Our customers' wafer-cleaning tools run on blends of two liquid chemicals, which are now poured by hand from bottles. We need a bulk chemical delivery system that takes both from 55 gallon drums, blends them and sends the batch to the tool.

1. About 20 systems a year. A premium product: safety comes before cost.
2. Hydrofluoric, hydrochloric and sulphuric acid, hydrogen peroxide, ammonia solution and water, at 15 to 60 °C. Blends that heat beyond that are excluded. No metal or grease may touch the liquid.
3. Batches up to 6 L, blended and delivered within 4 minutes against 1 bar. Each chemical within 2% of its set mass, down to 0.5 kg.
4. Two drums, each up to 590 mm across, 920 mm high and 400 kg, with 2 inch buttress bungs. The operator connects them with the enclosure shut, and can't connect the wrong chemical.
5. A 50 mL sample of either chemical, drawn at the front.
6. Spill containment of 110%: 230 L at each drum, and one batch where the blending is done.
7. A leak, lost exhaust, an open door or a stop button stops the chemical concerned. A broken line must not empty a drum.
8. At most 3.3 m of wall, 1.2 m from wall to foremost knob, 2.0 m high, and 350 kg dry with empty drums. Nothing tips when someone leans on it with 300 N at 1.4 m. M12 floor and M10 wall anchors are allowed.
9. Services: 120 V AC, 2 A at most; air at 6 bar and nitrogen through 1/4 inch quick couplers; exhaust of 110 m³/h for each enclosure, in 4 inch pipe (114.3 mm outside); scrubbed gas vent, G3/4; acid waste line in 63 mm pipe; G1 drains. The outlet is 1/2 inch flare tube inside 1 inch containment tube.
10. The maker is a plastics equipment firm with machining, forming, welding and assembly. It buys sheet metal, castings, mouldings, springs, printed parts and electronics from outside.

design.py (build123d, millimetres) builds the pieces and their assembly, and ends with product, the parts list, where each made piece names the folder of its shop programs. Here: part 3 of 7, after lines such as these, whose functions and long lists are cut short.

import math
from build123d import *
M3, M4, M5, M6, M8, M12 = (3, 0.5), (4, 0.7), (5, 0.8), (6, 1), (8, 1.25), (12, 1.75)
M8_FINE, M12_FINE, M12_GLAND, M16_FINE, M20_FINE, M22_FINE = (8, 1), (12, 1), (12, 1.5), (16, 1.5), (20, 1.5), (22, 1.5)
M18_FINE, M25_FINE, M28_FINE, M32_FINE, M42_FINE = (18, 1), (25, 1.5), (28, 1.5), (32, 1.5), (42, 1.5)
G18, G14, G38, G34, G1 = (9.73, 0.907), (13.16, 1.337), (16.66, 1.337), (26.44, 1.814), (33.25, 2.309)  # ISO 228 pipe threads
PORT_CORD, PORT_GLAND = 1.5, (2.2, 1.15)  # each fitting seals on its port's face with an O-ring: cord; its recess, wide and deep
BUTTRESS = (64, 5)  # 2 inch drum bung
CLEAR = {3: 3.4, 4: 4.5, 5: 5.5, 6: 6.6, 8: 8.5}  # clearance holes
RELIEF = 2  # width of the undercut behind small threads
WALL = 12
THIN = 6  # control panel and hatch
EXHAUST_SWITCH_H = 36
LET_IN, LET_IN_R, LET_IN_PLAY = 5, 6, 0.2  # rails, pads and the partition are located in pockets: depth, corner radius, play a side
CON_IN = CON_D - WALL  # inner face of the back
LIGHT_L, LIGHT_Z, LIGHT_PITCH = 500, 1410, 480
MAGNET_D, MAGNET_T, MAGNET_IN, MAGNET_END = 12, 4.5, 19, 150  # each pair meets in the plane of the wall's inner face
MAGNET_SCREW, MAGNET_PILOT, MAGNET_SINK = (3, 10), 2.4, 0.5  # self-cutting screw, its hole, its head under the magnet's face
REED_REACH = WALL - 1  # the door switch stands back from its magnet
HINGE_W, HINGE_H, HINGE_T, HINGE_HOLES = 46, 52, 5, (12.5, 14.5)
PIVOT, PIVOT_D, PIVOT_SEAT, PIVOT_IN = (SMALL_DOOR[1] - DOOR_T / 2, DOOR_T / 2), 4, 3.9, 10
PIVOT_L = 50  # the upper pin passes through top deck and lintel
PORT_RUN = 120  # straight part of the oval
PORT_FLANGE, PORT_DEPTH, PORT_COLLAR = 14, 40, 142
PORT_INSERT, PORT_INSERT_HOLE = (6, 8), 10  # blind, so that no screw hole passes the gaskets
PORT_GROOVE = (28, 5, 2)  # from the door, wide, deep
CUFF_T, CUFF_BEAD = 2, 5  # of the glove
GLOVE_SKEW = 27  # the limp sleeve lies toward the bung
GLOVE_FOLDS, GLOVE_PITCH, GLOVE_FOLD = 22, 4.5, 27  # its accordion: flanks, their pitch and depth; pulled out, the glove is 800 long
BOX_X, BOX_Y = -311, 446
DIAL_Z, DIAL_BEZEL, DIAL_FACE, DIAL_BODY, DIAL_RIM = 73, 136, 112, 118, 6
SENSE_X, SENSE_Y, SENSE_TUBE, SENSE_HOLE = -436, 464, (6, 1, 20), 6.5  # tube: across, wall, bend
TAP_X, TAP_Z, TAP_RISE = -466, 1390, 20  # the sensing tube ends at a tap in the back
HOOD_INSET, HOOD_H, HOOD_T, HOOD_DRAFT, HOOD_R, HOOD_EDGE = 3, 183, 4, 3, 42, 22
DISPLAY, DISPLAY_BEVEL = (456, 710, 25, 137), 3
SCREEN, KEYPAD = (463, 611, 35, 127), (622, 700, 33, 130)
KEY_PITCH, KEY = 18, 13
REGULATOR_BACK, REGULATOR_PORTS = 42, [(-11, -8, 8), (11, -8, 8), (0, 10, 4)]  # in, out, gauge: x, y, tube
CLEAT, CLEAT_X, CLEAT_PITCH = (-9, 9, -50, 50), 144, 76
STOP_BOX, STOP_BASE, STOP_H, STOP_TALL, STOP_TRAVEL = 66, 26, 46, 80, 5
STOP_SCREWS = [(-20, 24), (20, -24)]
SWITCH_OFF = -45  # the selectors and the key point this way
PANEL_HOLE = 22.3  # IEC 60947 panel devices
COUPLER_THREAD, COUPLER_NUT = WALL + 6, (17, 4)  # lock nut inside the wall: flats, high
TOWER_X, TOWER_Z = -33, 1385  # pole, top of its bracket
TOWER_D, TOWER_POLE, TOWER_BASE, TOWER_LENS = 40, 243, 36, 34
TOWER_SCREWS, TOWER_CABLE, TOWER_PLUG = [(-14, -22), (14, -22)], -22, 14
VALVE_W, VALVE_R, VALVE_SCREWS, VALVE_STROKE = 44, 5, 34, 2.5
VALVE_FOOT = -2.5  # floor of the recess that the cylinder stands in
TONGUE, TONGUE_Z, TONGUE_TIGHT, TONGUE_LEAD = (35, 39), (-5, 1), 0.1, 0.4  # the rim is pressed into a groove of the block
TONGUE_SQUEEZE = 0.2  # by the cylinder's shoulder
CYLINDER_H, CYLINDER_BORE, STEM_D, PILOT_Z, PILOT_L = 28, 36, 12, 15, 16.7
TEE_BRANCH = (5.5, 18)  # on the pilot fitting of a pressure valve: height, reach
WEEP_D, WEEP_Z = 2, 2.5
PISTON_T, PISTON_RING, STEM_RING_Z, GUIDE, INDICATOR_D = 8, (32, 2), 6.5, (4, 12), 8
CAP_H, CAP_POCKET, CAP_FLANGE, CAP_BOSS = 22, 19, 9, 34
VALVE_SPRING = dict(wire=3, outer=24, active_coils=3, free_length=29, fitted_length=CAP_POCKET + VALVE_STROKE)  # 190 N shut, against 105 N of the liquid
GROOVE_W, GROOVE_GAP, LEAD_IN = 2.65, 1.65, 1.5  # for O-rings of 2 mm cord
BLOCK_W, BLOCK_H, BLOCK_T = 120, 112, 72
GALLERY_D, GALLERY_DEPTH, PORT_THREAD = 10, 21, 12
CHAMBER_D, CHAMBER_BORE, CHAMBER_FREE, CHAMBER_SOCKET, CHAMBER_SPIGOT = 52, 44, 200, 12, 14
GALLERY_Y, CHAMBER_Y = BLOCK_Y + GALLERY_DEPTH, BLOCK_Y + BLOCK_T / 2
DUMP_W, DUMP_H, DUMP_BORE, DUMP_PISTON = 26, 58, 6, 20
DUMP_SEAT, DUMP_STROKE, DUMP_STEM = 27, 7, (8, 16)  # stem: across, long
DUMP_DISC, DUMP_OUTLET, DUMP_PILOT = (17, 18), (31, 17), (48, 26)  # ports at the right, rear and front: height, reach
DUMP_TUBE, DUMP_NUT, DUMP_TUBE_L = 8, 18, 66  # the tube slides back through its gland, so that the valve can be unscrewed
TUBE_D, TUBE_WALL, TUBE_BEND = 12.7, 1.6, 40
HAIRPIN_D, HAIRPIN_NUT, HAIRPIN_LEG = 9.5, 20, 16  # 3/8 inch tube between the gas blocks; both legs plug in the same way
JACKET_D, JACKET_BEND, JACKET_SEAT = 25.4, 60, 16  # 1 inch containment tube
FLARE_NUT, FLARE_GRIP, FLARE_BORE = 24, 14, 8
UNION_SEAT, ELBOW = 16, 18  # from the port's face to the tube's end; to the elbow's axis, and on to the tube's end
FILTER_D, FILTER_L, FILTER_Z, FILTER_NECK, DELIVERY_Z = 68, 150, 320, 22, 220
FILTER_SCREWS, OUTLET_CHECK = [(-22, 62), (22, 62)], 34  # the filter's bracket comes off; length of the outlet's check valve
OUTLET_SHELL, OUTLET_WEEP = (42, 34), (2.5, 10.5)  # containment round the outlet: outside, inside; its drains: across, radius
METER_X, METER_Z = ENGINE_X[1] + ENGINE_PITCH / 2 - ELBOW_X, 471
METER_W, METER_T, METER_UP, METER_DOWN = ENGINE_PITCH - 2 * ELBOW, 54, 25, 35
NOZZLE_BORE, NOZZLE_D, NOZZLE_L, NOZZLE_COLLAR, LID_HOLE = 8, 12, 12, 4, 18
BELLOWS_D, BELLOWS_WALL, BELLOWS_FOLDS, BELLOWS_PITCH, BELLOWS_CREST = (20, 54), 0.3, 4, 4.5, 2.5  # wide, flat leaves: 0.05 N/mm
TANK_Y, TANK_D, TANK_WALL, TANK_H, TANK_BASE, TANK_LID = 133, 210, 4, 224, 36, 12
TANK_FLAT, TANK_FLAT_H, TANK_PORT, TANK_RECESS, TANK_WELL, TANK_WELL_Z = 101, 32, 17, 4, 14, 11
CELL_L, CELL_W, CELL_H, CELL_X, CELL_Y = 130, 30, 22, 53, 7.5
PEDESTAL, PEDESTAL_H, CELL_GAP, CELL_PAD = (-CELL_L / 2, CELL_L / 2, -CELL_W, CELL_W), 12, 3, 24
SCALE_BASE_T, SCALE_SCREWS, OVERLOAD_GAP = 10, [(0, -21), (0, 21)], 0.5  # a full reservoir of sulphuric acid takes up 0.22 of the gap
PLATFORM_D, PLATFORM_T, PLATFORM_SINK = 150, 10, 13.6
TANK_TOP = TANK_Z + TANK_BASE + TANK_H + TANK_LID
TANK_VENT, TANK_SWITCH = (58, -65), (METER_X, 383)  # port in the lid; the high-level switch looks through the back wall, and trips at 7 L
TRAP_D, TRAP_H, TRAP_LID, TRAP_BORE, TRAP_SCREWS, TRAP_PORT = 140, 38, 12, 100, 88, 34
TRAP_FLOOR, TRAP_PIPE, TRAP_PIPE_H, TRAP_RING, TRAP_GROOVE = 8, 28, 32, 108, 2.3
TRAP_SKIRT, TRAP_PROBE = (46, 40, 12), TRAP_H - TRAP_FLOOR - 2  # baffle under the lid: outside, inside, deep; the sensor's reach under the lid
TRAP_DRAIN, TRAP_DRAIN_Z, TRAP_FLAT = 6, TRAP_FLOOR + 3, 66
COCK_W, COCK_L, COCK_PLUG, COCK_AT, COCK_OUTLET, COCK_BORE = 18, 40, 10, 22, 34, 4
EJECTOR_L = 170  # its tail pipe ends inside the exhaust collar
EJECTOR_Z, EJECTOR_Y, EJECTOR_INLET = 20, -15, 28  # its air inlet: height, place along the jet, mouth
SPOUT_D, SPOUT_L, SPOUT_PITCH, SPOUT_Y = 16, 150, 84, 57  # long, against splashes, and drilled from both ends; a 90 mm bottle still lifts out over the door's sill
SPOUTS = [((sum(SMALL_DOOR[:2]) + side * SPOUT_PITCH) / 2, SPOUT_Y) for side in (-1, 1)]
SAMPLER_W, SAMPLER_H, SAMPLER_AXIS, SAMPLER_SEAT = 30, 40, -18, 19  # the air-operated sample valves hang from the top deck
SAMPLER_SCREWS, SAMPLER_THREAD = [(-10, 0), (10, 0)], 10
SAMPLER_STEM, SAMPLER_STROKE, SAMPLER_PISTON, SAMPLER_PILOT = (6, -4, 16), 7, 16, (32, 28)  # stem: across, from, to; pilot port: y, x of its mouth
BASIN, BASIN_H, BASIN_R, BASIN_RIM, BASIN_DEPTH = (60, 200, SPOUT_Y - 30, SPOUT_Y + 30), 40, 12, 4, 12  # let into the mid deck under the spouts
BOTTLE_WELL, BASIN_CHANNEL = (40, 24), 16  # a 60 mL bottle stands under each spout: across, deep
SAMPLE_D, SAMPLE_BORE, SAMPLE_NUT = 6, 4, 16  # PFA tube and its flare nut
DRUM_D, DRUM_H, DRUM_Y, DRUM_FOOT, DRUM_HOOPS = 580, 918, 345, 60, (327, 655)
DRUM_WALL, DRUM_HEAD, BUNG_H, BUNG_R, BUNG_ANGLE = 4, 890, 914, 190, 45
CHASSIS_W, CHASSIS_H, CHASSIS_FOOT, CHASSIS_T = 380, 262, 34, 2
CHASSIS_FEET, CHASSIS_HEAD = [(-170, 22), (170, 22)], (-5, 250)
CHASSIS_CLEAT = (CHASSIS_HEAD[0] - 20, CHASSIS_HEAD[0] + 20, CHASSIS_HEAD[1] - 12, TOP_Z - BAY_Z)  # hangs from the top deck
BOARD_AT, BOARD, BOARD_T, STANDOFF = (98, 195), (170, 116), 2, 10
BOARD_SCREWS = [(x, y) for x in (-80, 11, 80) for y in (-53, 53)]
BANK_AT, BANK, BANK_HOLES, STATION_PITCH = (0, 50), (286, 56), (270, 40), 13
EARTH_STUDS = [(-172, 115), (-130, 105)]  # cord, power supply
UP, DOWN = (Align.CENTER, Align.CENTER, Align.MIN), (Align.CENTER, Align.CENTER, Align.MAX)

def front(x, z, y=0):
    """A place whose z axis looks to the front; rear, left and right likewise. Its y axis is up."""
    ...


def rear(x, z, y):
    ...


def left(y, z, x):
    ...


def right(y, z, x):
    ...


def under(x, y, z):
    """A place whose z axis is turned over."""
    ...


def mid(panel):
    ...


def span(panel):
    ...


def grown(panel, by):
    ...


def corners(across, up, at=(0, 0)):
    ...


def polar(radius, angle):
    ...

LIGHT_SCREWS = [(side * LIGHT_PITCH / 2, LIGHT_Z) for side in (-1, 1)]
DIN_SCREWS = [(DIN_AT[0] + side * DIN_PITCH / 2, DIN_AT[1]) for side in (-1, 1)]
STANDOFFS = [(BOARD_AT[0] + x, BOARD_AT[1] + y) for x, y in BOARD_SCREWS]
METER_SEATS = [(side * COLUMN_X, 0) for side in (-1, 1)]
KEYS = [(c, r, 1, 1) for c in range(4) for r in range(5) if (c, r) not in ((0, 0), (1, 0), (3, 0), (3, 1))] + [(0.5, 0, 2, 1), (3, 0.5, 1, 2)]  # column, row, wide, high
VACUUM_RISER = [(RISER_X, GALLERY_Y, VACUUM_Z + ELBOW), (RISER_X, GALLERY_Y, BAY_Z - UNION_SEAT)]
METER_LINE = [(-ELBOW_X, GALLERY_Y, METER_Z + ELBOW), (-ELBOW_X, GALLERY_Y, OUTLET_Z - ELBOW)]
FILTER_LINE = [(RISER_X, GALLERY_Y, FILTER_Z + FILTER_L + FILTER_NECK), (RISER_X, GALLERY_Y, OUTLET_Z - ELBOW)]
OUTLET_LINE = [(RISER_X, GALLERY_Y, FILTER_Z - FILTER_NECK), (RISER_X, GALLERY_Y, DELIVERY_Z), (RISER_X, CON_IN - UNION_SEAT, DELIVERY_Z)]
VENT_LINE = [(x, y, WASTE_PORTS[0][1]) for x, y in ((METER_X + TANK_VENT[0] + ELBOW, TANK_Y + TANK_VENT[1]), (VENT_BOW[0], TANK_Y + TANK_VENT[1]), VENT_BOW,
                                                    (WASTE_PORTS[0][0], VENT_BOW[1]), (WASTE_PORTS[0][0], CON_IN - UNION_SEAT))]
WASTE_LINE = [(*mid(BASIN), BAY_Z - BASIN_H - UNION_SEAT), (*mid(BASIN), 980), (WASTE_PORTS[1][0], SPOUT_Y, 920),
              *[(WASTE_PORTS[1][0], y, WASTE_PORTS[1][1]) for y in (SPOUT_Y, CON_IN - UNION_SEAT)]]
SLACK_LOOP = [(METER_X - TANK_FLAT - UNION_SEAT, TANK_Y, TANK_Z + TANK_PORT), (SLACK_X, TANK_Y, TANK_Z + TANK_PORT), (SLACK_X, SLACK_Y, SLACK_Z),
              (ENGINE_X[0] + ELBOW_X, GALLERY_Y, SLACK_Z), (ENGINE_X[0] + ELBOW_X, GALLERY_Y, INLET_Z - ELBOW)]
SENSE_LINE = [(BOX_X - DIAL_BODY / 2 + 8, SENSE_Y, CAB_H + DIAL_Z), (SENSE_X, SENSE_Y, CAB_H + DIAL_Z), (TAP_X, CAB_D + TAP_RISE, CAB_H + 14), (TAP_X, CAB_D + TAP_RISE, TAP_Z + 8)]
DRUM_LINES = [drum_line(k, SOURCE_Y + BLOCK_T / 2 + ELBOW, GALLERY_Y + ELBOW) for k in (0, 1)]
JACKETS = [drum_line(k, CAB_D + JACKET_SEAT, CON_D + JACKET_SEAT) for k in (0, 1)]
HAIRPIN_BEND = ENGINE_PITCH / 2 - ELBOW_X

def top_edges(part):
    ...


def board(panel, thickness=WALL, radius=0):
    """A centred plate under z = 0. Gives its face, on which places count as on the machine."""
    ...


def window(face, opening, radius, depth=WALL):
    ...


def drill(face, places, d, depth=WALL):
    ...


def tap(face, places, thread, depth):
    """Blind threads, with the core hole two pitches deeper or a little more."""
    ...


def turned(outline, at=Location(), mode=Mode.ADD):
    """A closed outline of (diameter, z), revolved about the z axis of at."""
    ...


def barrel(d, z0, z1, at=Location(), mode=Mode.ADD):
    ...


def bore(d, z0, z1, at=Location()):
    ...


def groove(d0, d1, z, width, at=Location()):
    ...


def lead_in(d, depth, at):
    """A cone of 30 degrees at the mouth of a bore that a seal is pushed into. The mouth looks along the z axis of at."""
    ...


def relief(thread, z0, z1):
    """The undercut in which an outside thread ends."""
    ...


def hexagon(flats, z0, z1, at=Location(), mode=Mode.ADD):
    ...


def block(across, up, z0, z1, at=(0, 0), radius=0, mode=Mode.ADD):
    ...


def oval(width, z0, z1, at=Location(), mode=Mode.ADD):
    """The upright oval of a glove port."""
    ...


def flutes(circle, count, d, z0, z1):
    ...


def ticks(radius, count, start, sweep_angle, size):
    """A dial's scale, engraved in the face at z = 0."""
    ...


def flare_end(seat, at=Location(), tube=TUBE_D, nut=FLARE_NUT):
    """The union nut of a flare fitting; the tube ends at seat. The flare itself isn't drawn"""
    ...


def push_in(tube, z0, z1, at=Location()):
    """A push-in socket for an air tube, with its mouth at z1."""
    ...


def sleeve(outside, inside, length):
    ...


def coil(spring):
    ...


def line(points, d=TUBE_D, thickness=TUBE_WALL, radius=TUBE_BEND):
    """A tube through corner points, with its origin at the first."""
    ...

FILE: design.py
def make_valve_cylinder():
    with BuildPart() as part:
        block(VALVE_W, VALVE_W, VALVE_FOOT, CYLINDER_H, radius=VALVE_R)
        bore(TONGUE[1] + 0.2, VALVE_FOOT, TONGUE_Z[1] - TONGUE_SQUEEZE)  # its shoulder presses the diaphragm's tongue into the groove
        bore(TONGUE[0], VALVE_FOOT, GUIDE[0])
        bore(STEM_D, *GUIDE)
        bore(CYLINDER_BORE, GUIDE[1], CYLINDER_H)
        lead_in(STEM_D, LEAD_IN, Pos(0, 0, GUIDE[1]))
        lead_in(CYLINDER_BORE, LEAD_IN, Pos(0, 0, CYLINDER_H))
        drill(Pos(0, 0, CYLINDER_H), corners(VALVE_SCREWS, VALVE_SCREWS), CLEAR[4], CYLINDER_H - VALVE_FOOT)
        drill(right(0, PILOT_Z, VALVE_W / 2), [(0, 0)], M5[0], 8)
        drill(right(0, WEEP_Z, VALVE_W / 2), [(0, 0)], WEEP_D, 8)  # vents the dry side and shows a torn diaphragm
    return part.part


def make_valve_cap():
    with BuildPart() as part:
        block(VALVE_W, VALVE_W, 0, CAP_FLANGE, radius=VALVE_R)
        barrel(CAP_BOSS, CAP_FLANGE, CAP_H)
        bore(VALVE_SPRING["outer"] + 1, 0, CAP_POCKET)
        bore(INDICATOR_D + 0.5, CAP_POCKET, CAP_H)
        drill(Pos(0, 0, CAP_H), corners(VALVE_SCREWS, VALVE_SCREWS), CLEAR[4], CAP_H)
    return part.part


def make_valve_spring():
    return coil(VALVE_SPRING)


# ======== Reservoir, scale, filter bracket and trap

def cell_holes(end):
    return [(end * CELL_X, side * CELL_Y) for side in (-1, 1)]


def make_scale_pedestal():
    with BuildPart() as part:
        board(PEDESTAL, PEDESTAL_H + LET_IN, LET_IN_R)
        drill(Location(), SCALE_SCREWS, M6[0], PEDESTAL_H + LET_IN)
        drill(Location(), cell_holes(-1), 8, 2)  # clear of the cell screws' tips
    return part.part


def make_scale_base():
    """It carries both the cell and its overload stop, so that the cell's moment stays in steel and the plastic bears only the weight."""
    with BuildPart() as part:
        board(PEDESTAL, SCALE_BASE_T, LET_IN_R)
        drill(Location(), [*cell_holes(-1), (CELL_X, 0)], M6[0])
        drill(Location(), SCALE_SCREWS, CLEAR[6])
    return part.part


def make_scale_spacer():
    with BuildPart() as part:
        block(CELL_PAD, CELL_W, -CELL_GAP, 0, radius=2)
        drill(Location(), cell_holes(0), CLEAR[6])
    return part.part


def make_scale_platform():
    with BuildPart() as part:
        barrel(PLATFORM_D, -PLATFORM_T, 0)
        with Locations(*cell_holes(1)):
            CounterSinkHole(CLEAR[6] / 2, PLATFORM_SINK / 2, counter_sink_angle=90)
        block(14, CELL_W, -PLATFORM_T, 0, (-CELL_X, 0), LET_IN_R, Mode.SUBTRACT)  # clear of the screws at the cell's fixed end
    return part.part


def make_reservoir_base():
    with BuildPart() as part:
        turned([(0, 0), (TANK_D, 0), (TANK_D, TANK_BASE), (TANK_D - 2 * TANK_WALL, TANK_BASE), (0, TANK_BASE - 8)])  # the floor falls to the middle
        bore(PLATFORM_D + 0.4, 0, TANK_RECESS)
        block(20, TANK_D, 0, TANK_FLAT_H, (-TANK_FLAT - 10, 0), mode=Mode.SUBTRACT)
        bore(TANK_WELL, TANK_WELL_Z, TANK_BASE)
        drill(left(0, TANK_PORT, -TANK_FLAT), [(0, 0)], GALLERY_D, TANK_FLAT - 2)
        tap(left(0, TANK_PORT, -TANK_FLAT), [(0, 0)], G38, PORT_THREAD)
    return part.part


def make_reservoir_shell():
    return sleeve(TANK_D, TANK_D - 2 * TANK_WALL, TANK_H)


def make_reservoir_lid():
    with BuildPart() as part:
        barrel(TANK_D, -TANK_LID, 0)
        drill(Pos(0, CHAMBER_Y - TANK_Y), METER_SEATS, LID_HOLE)
        drill(Location(), [TANK_VENT], G38[0])
    return part.part


def make_filter_bracket():
    """A fork that is screwed under its cleat; without it the filter drops off its inlet line."""
    with BuildPart() as part:
        reach = CON_IN - GALLERY_Y - 4
        with BuildSketch():
            with Locations((0, reach)):
                Rectangle(FILTER_D, reach + FILTER_D / 2, align=(Align.CENTER, Align.MAX))
                SlotCenterToCenter(2 * reach, 20.4, rotation=90, mode=Mode.SUBTRACT)
        extrude(amount=-WALL)
        drill(Location(), FILTER_SCREWS, CLEAR[6])
    return part.part


def make_filter_cleat():
    with BuildPart() as part:
        panel = (-FILTER_D / 2, FILTER_D / 2, FILTER_D / 2 + 1, CON_IN + LET_IN - GALLERY_Y)
        block(*span(panel), -WALL, 0, mid(panel))
        drill(Location(), FILTER_SCREWS, M6[0])
    return part.part


def make_trap_pot():
    with BuildPart() as part:
        barrel(TRAP_D, 0, TRAP_H)
        bore(TRAP_BORE, TRAP_FLOOR, TRAP_H)
        barrel(TRAP_PIPE, TRAP_FLOOR, TRAP_PIPE_H)  # standpipe: carried-over liquid falls round it
        bore(GALLERY_D, 0, TRAP_H)
        tap(under(0, 0, 0), [(0, 0)], G38, PORT_THREAD)
        groove(TRAP_RING, TRAP_RING + 8, TRAP_H - TRAP_GROOVE / 2, TRAP_GROOVE)
        drill(Pos(0, 0, TRAP_H), corners(TRAP_SCREWS, TRAP_SCREWS), CLEAR[5], TRAP_H)
        block(TRAP_D, 20, 0, TRAP_H, (0, -TRAP_FLAT - 10), mode=Mode.SUBTRACT)
        drain = front(0, TRAP_DRAIN_Z, -TRAP_FLAT)
        tap(drain, [(0, 0)], G14, PORT_THREAD - 1)
        drill(drain, [(0, 0)], TRAP_DRAIN + 0.5, TRAP_FLAT - TRAP_BORE / 2 + 2)
    return part.part


def make_trap_lid():
    with BuildPart() as part:
        barrel(TRAP_D, -TRAP_LID, 0)
        barrel(TRAP_SKIRT[0], -TRAP_LID - TRAP_SKIRT[2], -TRAP_LID)  # turns spray down, away from the ejector
        bore(TRAP_SKIRT[1], -TRAP_LID - TRAP_SKIRT[2], -TRAP_LID)
        drill(Location(), corners(TRAP_SCREWS, TRAP_SCREWS), CLEAR[5])
        drill(Location(), [(0, -TRAP_PORT)], G14[0])
        drill(Location(), [(-TRAP_PORT, 0)], M12_FINE[0])
    return part.part


def make_sample_basin():
    """Holds the sample bottles, and drains what they and the trap's cock spill."""
    with BuildPart() as part:
        face = board(BASIN, BASIN_H, BASIN_R)
        window(face, grown(BASIN, -BASIN_RIM), BASIN_R - BASIN_RIM, BASIN_DEPTH)
        drill(face, SPOUTS, *BOTTLE_WELL)
        block(SPOUT_PITCH, BASIN_CHANNEL, -BOTTLE_WELL[1], 0, mode=Mode.SUBTRACT)
        bore(GALLERY_D, -BASIN_H, 0)
        tap(under(0, 0, -BASIN_H), [(0, 0)], G38, PORT_THREAD)
    return part.part


# ======== Lines

def make_sample_spout():
    with BuildPart() as part:
        barrel(G14[0], -10, 0)
        barrel(SPOUT_D, 0, SPOUT_L)
        chamfer(part.edges().group_by(Axis.Z)[0] + top_edges(part), 1)
        relief(G14, -RELIEF, 0)
        bore(SAMPLE_BORE, -10, SPOUT_L)
    return part.part


def make_gas_link():
    with BuildPart() as part:
        with BuildLine(Plane.XZ):
            leg = Line((0, 0), (0, HAIRPIN_LEG))
            bow = JernArc(leg @ 1, leg % 1, HAIRPIN_BEND, -180)
            Line(bow @ 1, (2 * HAIRPIN_BEND, 0))
        with BuildSketch():
            Circle(HAIRPIN_D / 2)
            Circle(HAIRPIN_D / 2 - TUBE_WALL, mode=Mode.SUBTRACT)
        sweep()
    return part.part


def make_dump_tube():
    return sleeve(DUMP_TUBE, DUMP_BORE, DUMP_TUBE_L)


def make_vent_line():
    return line(VENT_LINE)


def make_waste_line():
    return line(WASTE_LINE)


def make_vacuum_riser():
    return line(VACUUM_RISER)


def make_metering_line():
    return line(METER_LINE)


def make_filter_line():
    return line(FILTER_LINE)


def make_outlet_line():
    return line(OUTLET_LINE)


def make_slack_loop():
    return line(SLACK_LOOP)


def make_near_drum_line():
    return line(DRUM_LINES[0], radius=JACKET_BEND)


def make_far_drum_line():
    return line(DRUM_LINES[1], radius=JACKET_BEND)


def make_near_jacket():
    return line(JACKETS[0], JACKET_D, radius=JACKET_BEND)


def make_far_jacket():
    return line(JACKETS[1], JACKET_D, radius=JACKET_BEND)


def make_sensing_tube():
    return line(SENSE_LINE, *SENSE_TUBE)


# ======== Electrical chassis and board

def make_chassis():
    """The web's face is z = 0; the foot stands on y = 0 and points to the hatch."""
    with BuildPart() as part:
        with BuildSketch(Plane.YZ):
            for inset, mode in ((0, Mode.ADD), (CHASSIS_T, Mode.SUBTRACT)):
                with Locations((inset, inset - CHASSIS_T)):
                    RectangleRounded(2 * CHASSIS_H, 2 * CHASSIS_FOOT, 2 * CHASSIS_T - inset, align=(Align.MIN, Align.MIN), mode=mode)
            Rectangle(2 * CHASSIS_H, 2 * CHASSIS_FOOT, mode=Mode.INTERSECT)
        extrude(amount=CHASSIS_W / 2, both=True)
        drill(rear(0, 0, CHASSIS_T), CHASSIS_FEET, CLEAR[5])
        drill(Location(), [CHASSIS_HEAD], CLEAR[5])
        drill(Location(), [*DIN_SCREWS, *corners(*BANK_HOLES, BANK_AT)], 5.4)  # M4 clinch nuts
        drill(Location(), STANDOFFS, 4.2)  # M3 clinch standoffs
        drill(Location(), EARTH_STUDS, M4[0])
    return part.part


def make_chassis_cleat():
    with BuildPart() as part:
        drill(board(CHASSIS_CLEAT), [CHASSIS_HEAD], M5[0])
    return part.part


def make_controller_board():
    with BuildPart() as part:
        block(*BOARD, 0, BOARD_T, radius=2)
        drill(Pos(0, 0, BOARD_T), BOARD_SCREWS, 3.2)
    return part.part


# ======== Standard parts

def make_cap_screw(d, length):
    """ISO 4762"""
    head, key = {3: (5.5, 2.5), 4: (7, 3), 5: (8.5, 4), 6: (10, 5), 8: (13, 6)}[d]
    with BuildPart() as part:
        barrel(d, -length, 0)
        barrel(head, 0, d)
        hexagon(key, d / 2, d, mode=Mode.SUBTRACT)
    return part.part


def make_button_screw(d, length):
    """ISO 7380"""
    head, high, key = {4: (7.6, 2.2, 2.5), 5: (9.5, 2.75, 3), 6: (10.5, 3.3, 4)}[d]
    with BuildPart() as part:
        turned([(0, -length), (d, -length), (d, 0), (head, 0), (head, 0.15 * high), (0.9 * head, 0.4 * high), (0.5 * head, high), (0, high)])
        hexagon(key, 0.4 * high, high, mode=Mode.SUBTRACT)
    return part.part


def make_sunk_screw(d, length):
    """ISO 10642"""
    with BuildPart() as part:
        turned([(0, -length), (d, -length), (d, -0.62 * d), (2.24 * d, 0), (0, 0)])
        hexagon({4: 2.5, 6: 4}[d], -0.4 * d, 0, mode=Mode.SUBTRACT)
    return part.part

def make_magnet_screw():
    d, length = MAGNET_SCREW
    with BuildPart() as part:
        turned([(0, -length), (0.2, -length), (d, 1.2 * d - length), (d, -d / 2), (2 * d, 0), (0, 0)])
        for cross in ((d, 0.6), (0.6, d)):
            block(*cross, -1.2, 0, mode=Mode.SUBTRACT)
    return part.part


def make_set_screw(d, length):
    """ISO 4026"""
    with BuildPart() as part:
        barrel(d, -length, 0)
        hexagon(d / 2, -0.6 * d, 0, mode=Mode.SUBTRACT)
    return part.part


def make_stud(d, length):
    """Threaded rod"""
    with BuildPart() as part:
        barrel(d, -length, 0)
    return part.part


def make_pin(d, length):
    """Dowel pins and clinch studs"""
    with BuildPart() as part:
        barrel(d, 0, length)
    return part.part


def make_upper_pivot():
    """DIN 7979. The hood's rim keeps it in, and a screw in its end draws it out."""
    with BuildPart() as part:
        barrel(PIVOT_D, 0, PIVOT_L)
        bore(M3[0], PIVOT_L - 6, PIVOT_L)
    return part.part


def make_nut(thread, flats, high, collar=0):
    """A hexagon nut; collar is the height of an ISO 7040 nut's locking ring."""
    with BuildPart() as part:
        hexagon(flats, 0, high)
        barrel(0.9 * flats, 0, high + collar)
        bore(thread[0], 0, high + collar)
    return part.part


def make_clinch_nut():
    with BuildPart() as part:
        turned([(4, -0.9), (5.4, -0.9), (5.4, 0), (7.9, 0), (7.9, 2), (4, 2)])
    return part.part


def make_port_insert():
    with BuildPart() as part:
        barrel(PORT_INSERT[0], -PORT_INSERT[1], 0)
        bore(M5[0], -PORT_INSERT[1], 0)
    return part.part


def make_o_ring(inside, cord):
    with BuildPart() as part:
        Torus((inside + cord) / 2, cord / 2)
    return part.part


# ======== Bought door fittings

def hinge_leaf(side, knuckles):
    """A leaf on z = 0, with its knuckles on the pin along y."""
    pin = rear(0, HINGE_T, 0)
    with BuildSketch() as outline:
        RectangleRounded(HINGE_W, HINGE_H, 3)
        with Locations((side * (HINGE_W / 2 + 4.3), 0)):
            Rectangle(HINGE_W, HINGE_H, mode=Mode.INTERSECT)
    extrude(outline.sketch, amount=HINGE_T)
    for y0, y1 in knuckles:
        barrel(8, y0, y1, pin)
        block(5, y1 - y0, 1.5, HINGE_T, (side * 2.5, (y0 + y1) / 2))
    for k in (-1, 1):
        turned([(0, 0), (CLEAR[4], 0), (CLEAR[4], HINGE_T - 2.25), (9, HINGE_T), (0, HINGE_T)], Pos(side * HINGE_HOLES[0], k * HINGE_HOLES[1]), Mode.SUBTRACT)
    return pin


def make_hinge_wall_leaf():
    with BuildPart() as part:
        pin = hinge_leaf(-1, [(-HINGE_H / 2, -10), (10, HINGE_H / 2)])
        barrel(4, -10, 10, pin)
    return part.part


def make_hinge_door_leaf():
    with BuildPart() as part:
        pin = hinge_leaf(1, [(-9.9, 9.9)])
        bore(4.1, -10, 10, pin)
    return part.part


def make_pull(pitch, wide=30, thick=21, rise=50):
    """A bow of oval section along y, tapped at both feet."""
    half = pitch / 2
    with BuildPart() as part:
        with BuildLine():
            FilletPolyline((0, -half, 0), (0, -half, rise), (0, half, rise), (0, half, 0), radius=thick - 3)
        with BuildSketch(Pos(0, -half)):
            Ellipse(wide / 2, thick / 2)
        sweep()
        drill(under(0, 0, 0), [(0, -half), (0, half)], M6[0], 14)
    return part.part


def make_magnet():
    with BuildPart() as part:
        barrel(MAGNET_D, -MAGNET_T, 0)
        CounterSinkHole(CLEAR[3] / 2, MAGNET_SCREW[0] + MAGNET_SINK, counter_sink_angle=90)
    return part.part


def make_door_switch():
    with BuildPart() as part:
        barrel(M8_FINE[0], -REED_REACH, 18)
        hexagon(13, 0, 4)
    return part.part


def make_glove():
    """Beaded cuff, accordion sleeve and hand; the hand is drawn solid"""
    at, wide, deep = PORT_GROOVE
    accordion = [(PORT_DEPTH + 1 + GLOVE_PITCH * n, 172 - 1.5 * n - 2 * GLOVE_FOLD * (n % 2), 110 - 3 * n) for n in range(1, GLOVE_FOLDS + 1)]
    folds = [(PORT_DEPTH + 1, PORT_COLLAR, PORT_RUN), *accordion, (accordion[-1][0] + 12, 46, 36)]  # z, width, straight part
    lean = -math.tan(math.radians(GLOVE_SKEW))
    wrist = Pos(lean * (folds[-1][0] - folds[0][0]), 0, folds[-1][0])
    hand = wrist * Pos(0, 0, 2) * Rot(0, -GLOVE_SKEW, 0)
    with BuildPart() as part:
        oval(PORT_COLLAR + 2 * CUFF_T, at, folds[0][0])
        oval(PORT_COLLAR + 2 * (CUFF_BEAD - deep), at, at + wide)
        for skin, mode in ((2 * CUFF_T, Mode.ADD), (0, Mode.SUBTRACT)):
            for z, width, run in folds:
                with BuildSketch(Pos(lean * (z - folds[0][0]), 0, z)):
                    SlotCenterToCenter(run, width + skin, rotation=90)
            loft(ruled=True, mode=mode)
        oval(PORT_COLLAR - 2 * deep, at, at + wide, mode=Mode.SUBTRACT)
        oval(PORT_COLLAR, at + wide, folds[0][0], mode=Mode.SUBTRACT)
        for place, width, run in ((wrist, 52, 36), (hand * Pos(0, 0, 45), 34, 66), (hand * Pos(0, 0, 88), 26, 74)):
            with BuildSketch(place):
                SlotCenterToCenter(run, width, rotation=90)
        loft(ruled=True)
        fingers = [(hand * Pos(0, y, 80), length) for y, length in ((-35, 52), (-12, 66), (12, 72), (35, 66))] + [(hand * Pos(0, 22, 30) * Rot(-42, 0, 0), 72)]
        for root, length in fingers:
            turned([(0, 0), (21, 0), (20, length - 8), (16, length - 3), (8, length), (0, length)], root)
    return part.part


# ======== Bought controls; each seats on its panel at z = 0

def make_ring_nut(thread, outside, high):
    with BuildPart() as part:
        barrel(outside, 0, high)
        bore(thread[0], 0, high)
        flutes(outside + 1.5, 8, 3, 0, high)
    return part.part


def make_stop_base():
    with BuildPart() as part:
        block(STOP_BOX, STOP_BOX, 0, STOP_BASE, radius=6)
        block(STOP_BOX - 5, STOP_BOX - 5, 2.5, STOP_BASE, radius=3.5, mode=Mode.SUBTRACT)
        drill(Pos(0, 0, 2.5), STOP_SCREWS, CLEAR[4])
        bore(20.4, 0, 2.5)
    return part.part


def make_stop_lid():
    with BuildPart() as part:
        block(STOP_BOX, STOP_BOX, STOP_BASE, STOP_H, radius=6)
        fillet(top_edges(part), 2)
        block(STOP_BOX - 5, STOP_BOX - 5, STOP_BASE, STOP_H - 3, radius=3.5, mode=Mode.SUBTRACT)
        bore(PANEL_HOLE, STOP_BASE, STOP_H)
        screws = corners(STOP_BOX - 13, STOP_BOX - 13)  # the lid's captive screws: sunk heads with a cross slot
        drill(Pos(0, 0, STOP_H), screws, 7, 2)
        for at in screws:
            barrel(5.5, STOP_H - 2, STOP_H - 0.5, Pos(*at))
            for slot in ((4, 0.8), (0.8, 4)):
                block(*slot, STOP_H - 1.7, STOP_H, at, mode=Mode.SUBTRACT)
    return part.part


def make_stop_collar():
    with BuildPart() as part:
        block(30, 42, STOP_H, STOP_H + 1.5, (0, 5))  # legend plate
        barrel(29, STOP_H, STOP_H + 10)
        barrel(22, STOP_H - 3, STOP_H)
        block(30, 36, 14, STOP_H - 3)  # two contact blocks
        bore(18.2, STOP_H, STOP_H + 10)
    return part.part


def make_stop_head():
    with BuildPart() as part:
        barrel(39, STOP_TALL - 15, STOP_TALL)
        fillet(top_edges(part), 8)
        barrel(18, STOP_H + STOP_TRAVEL, STOP_TALL - 15)
    return part.part


def switch_body(across, up, deep):
    """The contact case that is clamped on behind the panel, bored for the 22 mm barrel."""
    with BuildPart() as part:
        block(across, up, -THIN - deep, -THIN, radius=3)
        bore(M22_FINE[0], -THIN - 10, -THIN)
        for side in (-1, 1):
            block(across - 8, 8, -THIN - deep, 8 - THIN - deep, (0, side * (up / 2 - 4)), mode=Mode.SUBTRACT)  # terminal bays
    return part.part


def make_main_switch_case():
    return switch_body(32, 32, 46)


def make_selector_case():
    return switch_body(28, 32, 38)


def make_main_switch_plate():
    with BuildPart() as part:
        block(40, 40, 0, 4, radius=2)
        barrel(M22_FINE[0], -THIN - 8, 0)
        bore(10.1, -8, 4)
    return part.part


def make_main_switch_knob():
    with BuildPart() as part:
        barrel(39, 4.2, 22)
        fillet(top_edges(part), 2)
        bore(32, 14, 22)
        block(35, 9, 14, 28, radius=3)
        barrel(10, -8, 4.2)
    return part.part


def make_selector_bezel():
    with BuildPart() as part:
        barrel(26, 0, 6)
        chamfer(top_edges(part), 1)
        barrel(M22_FINE[0], -THIN - 8, 0)
        bore(17.1, -8, 6)
    return part.part


def make_selector_knob():
    with BuildPart() as part:
        barrel(17, -8, 9)
        with BuildSketch(Rot(0, 0, SWITCH_OFF) * Pos(3, 0, 6.2)):
            RectangleRounded(24, 5, 2)
        extrude(amount=12)
    return part.part


def make_key_cylinder():
    with BuildPart() as part:
        barrel(17, -8, 12)
        chamfer(top_edges(part), 1)
        Box(10, 2, 12, rotation=(0, 0, SWITCH_OFF), align=UP, mode=Mode.SUBTRACT)
    return part.part


def make_lamp_body():
    with BuildPart() as part:
        barrel(36, 0, 3)
        barrel(M22_FINE[0], -28, 0)
        block(18, 8, -42, -28)
    return part.part


def make_lamp_lens():
    with BuildPart() as part:
        barrel(33, 3, 16)
        fillet(top_edges(part), 12)
    return part.part


def make_gauge_case():
    with BuildPart() as part:
        barrel(52, 0, 6)
        fillet(top_edges(part), 2)
        barrel(M42_FINE[0], -26, 0)
        bore(42, 1, 6)
        push_in(4, 26, 42, under(0, 0, 0))
    return part.part


def make_gauge_dial():
    with BuildPart() as part:
        barrel(42, -2, 0)
        ticks(17, 21, -45, 270, (4, 0.6))
        bore(2.1, -2, 0)
    return part.part


def make_pointer(length, zero):
    with BuildPart() as part:
        with BuildSketch(Pos(0, 0, 0.2) * Rot(0, 0, zero)):
            Polygon((-1, -5), (1, -5), (0.3, length), (-0.3, length), align=None)
            Circle(2.5)
        extrude(amount=0.8)
        barrel(2, -2, 0.2)
    return part.part


def make_regulator_body():
    with BuildPart() as part:
        block(38, 38, -HOOD_T - REGULATOR_BACK, -HOOD_T, radius=5)
        barrel(M28_FINE[0], -HOOD_T, 10)
        bore(10.1, -6, 10)
        for x, y, tube in REGULATOR_PORTS:
            push_in(tube, REGULATOR_BACK, REGULATOR_BACK + 16, under(x, y, -HOOD_T))
    return part.part


def make_regulator_knob():
    with BuildPart() as part:
        barrel(26, 10.2, 34)
        fillet(top_edges(part), 2)
        flutes(28, 12, 3.5, 18, 34)
        barrel(10, -6, 10.2)
    return part.part


def on_display(field):
    return tuple(a - b for a, b in zip(mid(field), mid(DISPLAY)))


def make_terminal_case():
    with BuildPart() as part:
        block(*span(grown(DISPLAY, 6)), -26, 0, radius=3)
        block(2 * CLEAT_X + 16, CLEAT_PITCH + 16, -WALL - 3, -WALL, radius=3)
        drill(Pos(0, 0, -WALL), corners(2 * CLEAT_X, CLEAT_PITCH), CLEAR[4])
        for field in (SCREEN, KEYPAD):
            block(*span(field), -2, 0, on_display(field), 2, Mode.SUBTRACT)
    return part.part


def make_terminal_screen():
    with BuildPart() as part:
        block(*span(SCREEN), -2, 0, on_display(SCREEN), 2)
    return part.part


def keys(z0, z1, mode):
    with BuildSketch(Pos(*on_display(KEYPAD), z0)) as outline:
        for column, row, wide, high in KEYS:
            with Locations(((column - 1.5) * KEY_PITCH, (row - 2) * KEY_PITCH)):
                RectangleRounded(KEY + (wide - 1) * KEY_PITCH, KEY + (high - 1) * KEY_PITCH, 1.5)
    extrude(outline.sketch, amount=z1 - z0, mode=mode)


def make_terminal_keypad():
    with BuildPart() as part:
        block(*span(KEYPAD), -1, 0.5, on_display(KEYPAD), 2)
        keys(-1, 0.5, Mode.SUBTRACT)
    return part.part


def make_terminal_key_mat():
    with BuildPart() as part:
        block(*span(KEYPAD), -2, -1, on_display(KEYPAD), 2)
        keys(-1, 2, Mode.ADD)
    return part.part


def make_roof_gauge_case():
    with BuildPart() as part:
        barrel(DIAL_BEZEL, -DIAL_RIM, 0)
        barrel(DIAL_BODY, -50, -DIAL_RIM)
        turned([(0, -8), (DIAL_FACE, -8), (DIAL_FACE, -2), (DIAL_FACE + 4, 0), (0, 0)], mode=Mode.SUBTRACT)
        drill(left(0, BOX_Y - SENSE_Y, -DIAL_BODY / 2), [(0, 0)], 5.9, 8)  # push-in port
    return part.part


def make_roof_gauge_dial():
    with BuildPart() as part:
        barrel(DIAL_FACE, -2, 0)
        with Locations((0, -36)):
            ticks(62, 21, 50, 80, (8, 0.8))
        with Locations((-42, 0), (42, 0)):
            Cylinder(3, 1.5, align=UP)  # scale screws
        block(22, 10, 0, 4, (0, -48), 2)  # zero adjuster
        bore(2.1, -2, 0, Pos(0, -36))
    return part.part


def make_tower_bracket():
    """The wall is at x = -TOWER_X from the pole."""
    with BuildPart() as part:
        with BuildSketch():
            with Locations((-TOWER_X, 0)):
                SlotOverall(100, 48)
            with Locations((-TOWER_X, 0)):
                Rectangle(60, 60, align=(Align.MAX, Align.CENTER), mode=Mode.INTERSECT)
        extrude(amount=-60)
        fillet(part.edges().group_by(Axis.Z)[0].sort_by(Axis.X)[:-1], 23)
        face = right(0, 0, -TOWER_X)
        drill(face, TOWER_SCREWS, M5[0], 12)
        drill(face, [(0, TOWER_CABLE)], M8_FINE[0], 7)  # socket
    return part.part


def make_tower_pole():
    with BuildPart() as part:
        barrel(17, 0, TOWER_POLE)
        barrel(42, 0, 2)  # cover of the bracket
        hexagon(24, 2, 14)
        bore(12, 0, TOWER_POLE)
    return part.part


def make_tower_base():
    with BuildPart() as part:
        turned([(0, 0), (27, 0), (27, 14), (36, 19), (TOWER_D - 1, TOWER_BASE), (0, TOWER_BASE)])
    return part.part


def make_tower_lens():
    with BuildPart() as part:
        barrel(TOWER_D, 0, TOWER_LENS)
        chamfer(part.edges().filter_by(GeomType.CIRCLE), 0.6)
        for n in range(1, 6):  # ribs of the lens
            groove(TOWER_D - 0.8, TOWER_D + 1, n * TOWER_LENS / 6, 1)
    return part.part


def make_tower_cap():
    with BuildPart() as part:
        barrel(TOWER_D, 0, 7)
        fillet(top_edges(part), 2)
    return part.part


def make_gas_coupler():
    with BuildPart() as part:
        turned([(0, -COUPLER_THREAD), (G14[0], -COUPLER_THREAD), (G14[0], 0), (18, 0), (18, 25), (26, 25), (28, 27), (28, 55), (26, 57), (19, 57), (19, 64), (0, 64)])
        hexagon(22, 7, 19)
        for z in (33, 37, 41):
            groove(27, 29, z, 1.5)
        barrel(11, -WALL - 16, -WALL)
        bore(8, -WALL - 16, -WALL - 4)
        bore(6, -WALL - 4, 44)
        bore(12, 44, 64)
    return part.part


# ======== Bought fluid parts

def seal_collar(thread):
    """The collar of a fitting, with the recess for its O-ring."""
    wide, deep = PORT_GLAND
    barrel(thread[0] + 2 * wide + 2.5, 0, 2)
    groove(thread[0], thread[0] + 2 * wide, deep / 2, deep)


def port_stub(thread, flats, high=6):
    barrel(thread[0], -10, 0)
    seal_collar(thread)
    hexagon(flats, 2, high)


def make_port_seal(thread):
    return make_o_ring(round(thread[0]), PORT_CORD)


def make_flare_union():
    with BuildPart() as part:
        port_stub(G38, 21)
        barrel(18, 5, UNION_SEAT)
        flare_end(UNION_SEAT)
        bore(FLARE_BORE, -10, UNION_SEAT)
    return part.part


def make_flare_elbow(tube=TUBE_D, nut=FLARE_NUT, passage=FLARE_BORE, mouth=GALLERY_D):
    """The tube leaves along +y. The hexagon is a lock nut, which presses the O-ring home wherever the elbow points."""
    branch = rear(0, ELBOW, 0)
    with BuildPart() as part:
        port_stub(G38, 21)
        barrel(19, 5, ELBOW + 10)
        barrel(nut - 7, 0, ELBOW, branch)
        flare_end(ELBOW, branch, tube, nut)
        bore(mouth, -10, -7)
        bore(GALLERY_D, -7, ELBOW + 5)
        bore(passage, 0, ELBOW, branch)
    return part.part


def make_sample_valve_body():
    """It hangs from z = 0, with its inlet at the left, its outlet below and its air cylinder behind."""
    with BuildPart() as part:
        inlet, stem = left(0, SAMPLER_AXIS, 0), rear(0, SAMPLER_AXIS, 0)
        block(SAMPLER_W, SAMPLER_W, -SAMPLER_H, 0, radius=4)
        barrel(SAMPLER_PISTON + 8, SAMPLER_W / 2, SAMPLER_PILOT[0] + 8, stem)
        push_in(4, 8, SAMPLER_PILOT[1], right(SAMPLER_PILOT[0], SAMPLER_AXIS, 0))
        flare_end(SAMPLER_SEAT, inlet, SAMPLE_D, SAMPLE_NUT)
        bore(SAMPLE_BORE, 0, SAMPLER_SEAT, inlet)
        bore(SAMPLE_BORE, -SAMPLER_H, SAMPLER_AXIS)
        bore(G14[0], -SAMPLER_H, PORT_THREAD - SAMPLER_H)
        bore(*SAMPLER_STEM[:2], SAMPLER_STEM[2] + SAMPLER_STROKE, stem)
        drill(Location(), SAMPLER_SCREWS, M4[0], SAMPLER_THREAD)
    return part.part


def make_sample_valve_stem():
    """Drawn shut; its piston, diaphragm and spring aren't drawn"""
    with BuildPart() as part:
        barrel(*SAMPLER_STEM)
    return part.part


def make_dump_valve_body():
    """The port for the bursting disc is always open to the chamber. The non-return disc in its outlet, which holds the vacuum, isn't drawn"""
    with BuildPart() as part:
        disc, outlet = right(0, DUMP_DISC[0], 0), rear(0, DUMP_OUTLET[0], 0)
        port_stub(G14, 19)
        block(DUMP_W, DUMP_W, 6, DUMP_H, radius=4)
        barrel(21, 0, DUMP_DISC[1], disc)
        push_in(4, 8, DUMP_PILOT[1], front(0, DUMP_PILOT[0]))
        flare_end(DUMP_OUTLET[1], outlet, DUMP_TUBE, DUMP_NUT)
        bore(DUMP_BORE, -10, DUMP_SEAT)
        bore(DUMP_STEM[0], DUMP_SEAT, DUMP_SEAT + DUMP_STROKE + DUMP_STEM[1])
        bore(DUMP_BORE, 0, DUMP_OUTLET[1], outlet)
        bore(DUMP_BORE, 0, DUMP_DISC[1], disc)
        bore(G14[0], DUMP_DISC[1] - PORT_THREAD, DUMP_DISC[1], disc)
    return part.part


def make_dump_valve_stem():
    """Its piston, diaphragm and spring aren't drawn"""
    with BuildPart() as part:
        barrel(DUMP_STEM[0], 0, DUMP_STEM[1])
    return part.part


def make_stopcock_body():
    """Its outlet looks down, along -y."""
    with BuildPart() as part:
        port_stub(G14, 19)
        block(COCK_W, COCK_W, 6, COCK_L, radius=3)
        bore(COCK_BORE, -10, COCK_OUTLET + 3)
        bore(COCK_BORE + 1, 0, COCK_W, front(0, COCK_OUTLET))
        bore(COCK_PLUG, -COCK_W, COCK_W, rear(0, COCK_AT, 0))
    return part.part


def make_stopcock_plug():
    """Drawn shut, with its wing across the passage."""
    with BuildPart() as part:
        barrel(COCK_PLUG, -COCK_W / 2, COCK_W / 2)
        barrel(COCK_PLUG + 3, -COCK_W / 2 - 1.5, -COCK_W / 2)  # retaining ring
        barrel(COCK_PLUG + 4, COCK_W / 2, COCK_W / 2 + 4)
        block(28, 6, COCK_W / 2 + 1, COCK_W / 2 + 22, radius=2.5)
        bore(COCK_BORE, -COCK_PLUG, COCK_PLUG, left(0, 0, 0))
    return part.part


def make_nozzle_bellows():
    """Closes the gap between a nozzle and the reservoir's lid, and is too soft to load the scale."""
    with BuildPart() as part:
        top = METER_Z - METER_DOWN - NOZZLE_COLLAR - TANK_TOP
        (root, crest), skin = BELLOWS_D, BELLOWS_WALL
        leaves = [(d, 3 + BELLOWS_PITCH * n + rise, inward) for n in range(BELLOWS_FOLDS)
                  for d, rise, inward in ((root, 0, skin), (crest, 0, skin), (crest, BELLOWS_CREST, -skin), (root, BELLOWS_CREST, -skin))]
        turned([(0, -4), (LID_HOLE, -4), (LID_HOLE, 0), (LID_HOLE + 8, 0), (LID_HOLE + 8, 1.5), (root, 1.5), *[(d, z) for d, z, _ in leaves],
                (root, top - 6), (NOZZLE_D + 3, top - 6), (NOZZLE_D + 3, top), (0, top)])
        turned([(0, -4), (LID_HOLE - 2, -4), (LID_HOLE - 2, 1), (root - 2 * skin, 1), *[(d - 2 * skin, z + inward) for d, z, inward in leaves],
                (root - 2 * skin, top - 7), (NOZZLE_D, top - 7), (NOZZLE_D, top), (0, top)], mode=Mode.SUBTRACT)
    return part.part


def make_gallery_plug():
    with BuildPart() as part:
        port_stub(G38, 21)
    return part.part


def make_check_valve():
    """Keeps fumes out of the nitrogen line; its ball isn't drawn"""
    with BuildPart() as part:
        port_stub(G38, 21)
        barrel(18, 5, 24)
        push_in(8, 24, 40)
        bore(6, -10, 28)
    return part.part


def make_bursting_disc():
    """Its hood turns a burst against the back wall."""
    with BuildPart() as part:
        port_stub(G14, 19, 14)
        bore(8, -10, 4)
        bore(10, 4.5, 12.5)
        bore(7, 0, 12, rear(0, 8.5, 0))
    return part.part


def bulkhead():
    """Screwed into a wall from outside."""
    barrel(G34[0], -WALL, 0)
    hexagon(36, 0, 6)


def jacket_end(at=Location()):
    turned([(0, 6), (34, 6), (34, JACKET_SEAT + 12), (30, JACKET_SEAT + 16), (0, JACKET_SEAT + 16)], at)
    bore(JACKET_D, JACKET_SEAT, JACKET_SEAT + 16, at)


def flare_ends(outer_seat):
    """The passage of a bulkhead, with a 1/2 inch flare on each side of the wall."""
    barrel(18, -WALL - UNION_SEAT, outer_seat)
    flare_end(outer_seat)
    flare_end(UNION_SEAT, under(0, 0, -WALL))
    bore(FLARE_BORE, -WALL - UNION_SEAT, outer_seat)


def make_flare_bulkhead():
    with BuildPart() as part:
        bulkhead()
        flare_ends(UNION_SEAT)
    return part.part


def make_outlet_bulkhead():
    """A shell screws on over the outer flare nut and takes the plant's containment tube. It is drawn in one with the body, and the check valve without its poppet"""
    (outside, inside), end = OUTLET_SHELL, OUTLET_CHECK + UNION_SEAT + FLARE_GRIP + 4
    with BuildPart() as part:
        bulkhead()
        barrel(outside, 6, end + 6)
        jacket_end(Pos(0, 0, end))
        bore(inside, 10, end)
        bore(19, end, end + JACKET_SEAT)
        barrel(30, 14, OUTLET_CHECK + 6)
        flare_ends(OUTLET_CHECK + UNION_SEAT)
        drill(Pos(0, 0, 10), [polar(OUTLET_WEEP[1], angle) for angle in (240, 270, 300)], OUTLET_WEEP[0], 10 + WALL)  # a leak runs back into the console's tray
    return part.part


def make_cabinet_bulkhead():
    """The line passes through unbroken; the inner nut seals on it."""
    with BuildPart() as part:
        bulkhead()
        jacket_end()
        barrel(FLARE_NUT, -WALL - 10, -WALL)
        bore(TUBE_D, -WALL - 10, JACKET_SEAT)
    return part.part


def make_jacket_gland():
    with BuildPart() as part:
        bulkhead()
        jacket_end()
        bore(19, -WALL, JACKET_SEAT)  # a leak in the jacket runs out into the console's tray
    return part.part


def make_drain_plug():
    with BuildPart() as part:
        barrel(G1[0], -17, 0)
        seal_collar(G1)
        hexagon(36, 2, 12)
    return part.part


def make_filter():
    with BuildPart() as part:
        barrel(FILTER_D, 0, FILTER_L)
        fillet(part.edges().filter_by(GeomType.CIRCLE), 10)
        for end in (Pos(0, 0, FILTER_L), under(0, 0, 0)):
            barrel(20, 0, FILTER_NECK, end)
            flare_end(FILTER_NECK, end)
        bore(FLARE_BORE, -FILTER_NECK, FILTER_L + FILTER_NECK)
        bore(FILTER_D - 10, 8, FILTER_L - 8)  # room of the pleated membrane
        for z in (18, FILTER_L - 18):  # drain and vent valves, shut
            barrel(8, FILTER_D / 2 - 2, FILTER_D / 2 + 6, right(0, z, 0))
            barrel(13, FILTER_D / 2 + 6, FILTER_D / 2 + 16, right(0, z, 0))
    return part.part


def make_ejector():
    """Air comes in at the right, and blows toward the exhaust collar."""
    jet, inlet = rear(0, EJECTOR_Z, 0), right(EJECTOR_Y, EJECTOR_Z, 0)
    with BuildPart() as part:
        barrel(G14[0], -10, 0)
        block(24, 44, 0, 32, radius=3)
        seal_collar(G14)
        barrel(18, 22, EJECTOR_L, jet)
        push_in(4, 12, EJECTOR_INLET, inlet)
        bore(2.5, 0, EJECTOR_INLET, inlet)
        turned([(0, EJECTOR_Y - 2), (3, EJECTOR_Y - 2), (3, -10), (1, -6), (1, -4), (8, -4), (8, 4), (2.5, 10), (2.5, 24), (12, 100), (12, EJECTOR_L), (0, EJECTOR_L)], jet, Mode.SUBTRACT)
        bore(6, -10, EJECTOR_Z)
    return part.part


def make_pilot_fitting():
    with BuildPart() as part:
        barrel(M5[0], -4, 0)
        hexagon(10, 0, 4)
        push_in(4, 4, PILOT_L)
        bore(2.5, -4, 5)
    return part.part


def make_pilot_tee():
    """Its branch, along +y, feeds the chamber's dump valve."""
    branch = rear(0, TEE_BRANCH[0], 0)
    with BuildPart() as part:
        barrel(M5[0], -4, 0)
        hexagon(10, 0, 4)
        push_in(4, 2, TEE_BRANCH[1], branch)
        barrel(9, 4, PILOT_L)
        bore(4, TEE_BRANCH[0] + 2, PILOT_L)
        bore(2.5, -4, PILOT_L)
        bore(2, 0, TEE_BRANCH[1], branch)
    return part.part


def make_sensing_tap():
    with BuildPart() as part:
        barrel(G18[0], -10, 0)
        hexagon(13, 0, 5)
        barrel(11, 5, TAP_RISE + 6)
        push_in(SENSE_TUBE[0] - 0.1, 0, 20, rear(0, TAP_RISE, 0))  # the collet bites into the tube
        bore(5, -10, TAP_RISE + 2.5)
        bore(4, 0, 8, rear(0, TAP_RISE, 0))
    return part.part


def make_breather():
    with BuildPart() as part:
        barrel(M5[0], -10, 0)
        hexagon(8, 0, 4)
        barrel(9, 4, 14)
        bore(2.5, -10, 14)
    return part.part


def make_drum():
    """Tight-head drum with two rolling hoops, a top chime and two bungs."""
    with BuildPart() as part:
        barrel(DRUM_D, 0, DRUM_H)
        fillet(part.edges().sort_by(Axis.Z)[0], DRUM_FOOT)
        for z in DRUM_HOOPS:
            turned([(DRUM_D - 2, z - 8), (DRUM_D + 8, z - 2), (DRUM_D + 8, z + 2), (DRUM_D - 2, z + 8)])
        bore(DRUM_D - 24, DRUM_HEAD, DRUM_H)
        with BuildPart(mode=Mode.SUBTRACT) as room:
            barrel(DRUM_D - 2 * DRUM_WALL, DRUM_WALL, DRUM_HEAD - DRUM_WALL)
            fillet(room.edges().sort_by(Axis.Z)[0], DRUM_FOOT - DRUM_WALL)
        for angle in (BUNG_ANGLE, BUNG_ANGLE + 180):
            bung = Pos(*polar(BUNG_R, angle))
            barrel(80, DRUM_HEAD, BUNG_H, bung)
            bore(BUTTRESS[0], DRUM_HEAD - 2 * DRUM_WALL, BUNG_H, bung)
            bore(BUTTRESS[0] + 8, BUNG_H - 2.4, BUNG_H, bung)
    return part.part


def make_bung_plug():
    with BuildPart() as part:
        barrel(BUTTRESS[0], -20, 0)
        barrel(78, 0, 3)
        block(44, 12, -10, 3, mode=Mode.SUBTRACT)
    return part.part


# ======== Bought electrics

def make_level_sensor():
    with BuildPart() as part:
        barrel(CHAMBER_D + 3, -6, 6)
        block(20, 12, -14, 14, (0, -CHAMBER_D / 2 - 4), 2)
        block(24, 14, -6, 6, (0, BLOCK_T / 2 - 7))  # the clip's foot bears on the engine plate
        bore(CHAMBER_D, -14, 14)
    return part.part


def make_load_cell():
    with BuildPart() as part:
        block(CELL_L, CELL_W, 0, CELL_H)
        drill(Pos(0, 0, CELL_H), cell_holes(-1), CLEAR[6], CELL_H)
        drill(Pos(0, 0, CELL_H), cell_holes(1), M6[0], CELL_H)
        with BuildSketch(front(0, CELL_H / 2)):
            SlotOverall(70, 13)
        extrude(amount=CELL_W, both=True, mode=Mode.SUBTRACT)
    return part.part


def make_leak_sensor(reach=9):
    with BuildPart() as part:
        turned([(0, -WALL - reach), (1, -WALL - reach), (9, 5 - WALL - reach), (9, -WALL), (M12_FINE[0], -WALL), (M12_FINE[0], 20), (0, 20)])
        seal_collar(M12_FINE)
        hexagon(17, 2, 8)
    return part.part


def make_tank_switch():
    with BuildPart() as part:
        barrel(M18_FINE[0], -WALL - 2, 40)
        hexagon(24, 0, 5)
    return part.part


def make_exhaust_switch():
    with BuildPart() as part:
        barrel(G18[0], -10, 0)
        hexagon(13, 0, 6)
        barrel(52, 6, EXHAUST_SWITCH_H)
        fillet(top_edges(part), 4)
        bore(4, -10, 12)
    return part.part


def make_gland(thread, cable, holes=((0, 0),)):
    """Where no holes are given, the seal for several cables is drawn with one bore round them all"""
    d = thread[0]
    with BuildPart() as part:
        turned([(0, -WALL), (d, -WALL), (d, 9), (d + 3, 9), (d + 3, 20), (d - 4, 26), (0, 26)])
        hexagon(d + 4, 0, 6)
        drill(Pos(0, 0, 26), holes, cable, 26 + WALL)
    return part.part


def make_cabinet_light():
    with BuildPart() as part:
        block(LIGHT_L - 44, 24, 0, 16)
        fillet(top_edges(part).filter_by(Axis.X), 8)
        block(LIGHT_L, 24, 0, 3, radius=4)
        drill(Pos(0, -LIGHT_Z, 3), LIGHT_SCREWS, CLEAR[4])
    return part.part
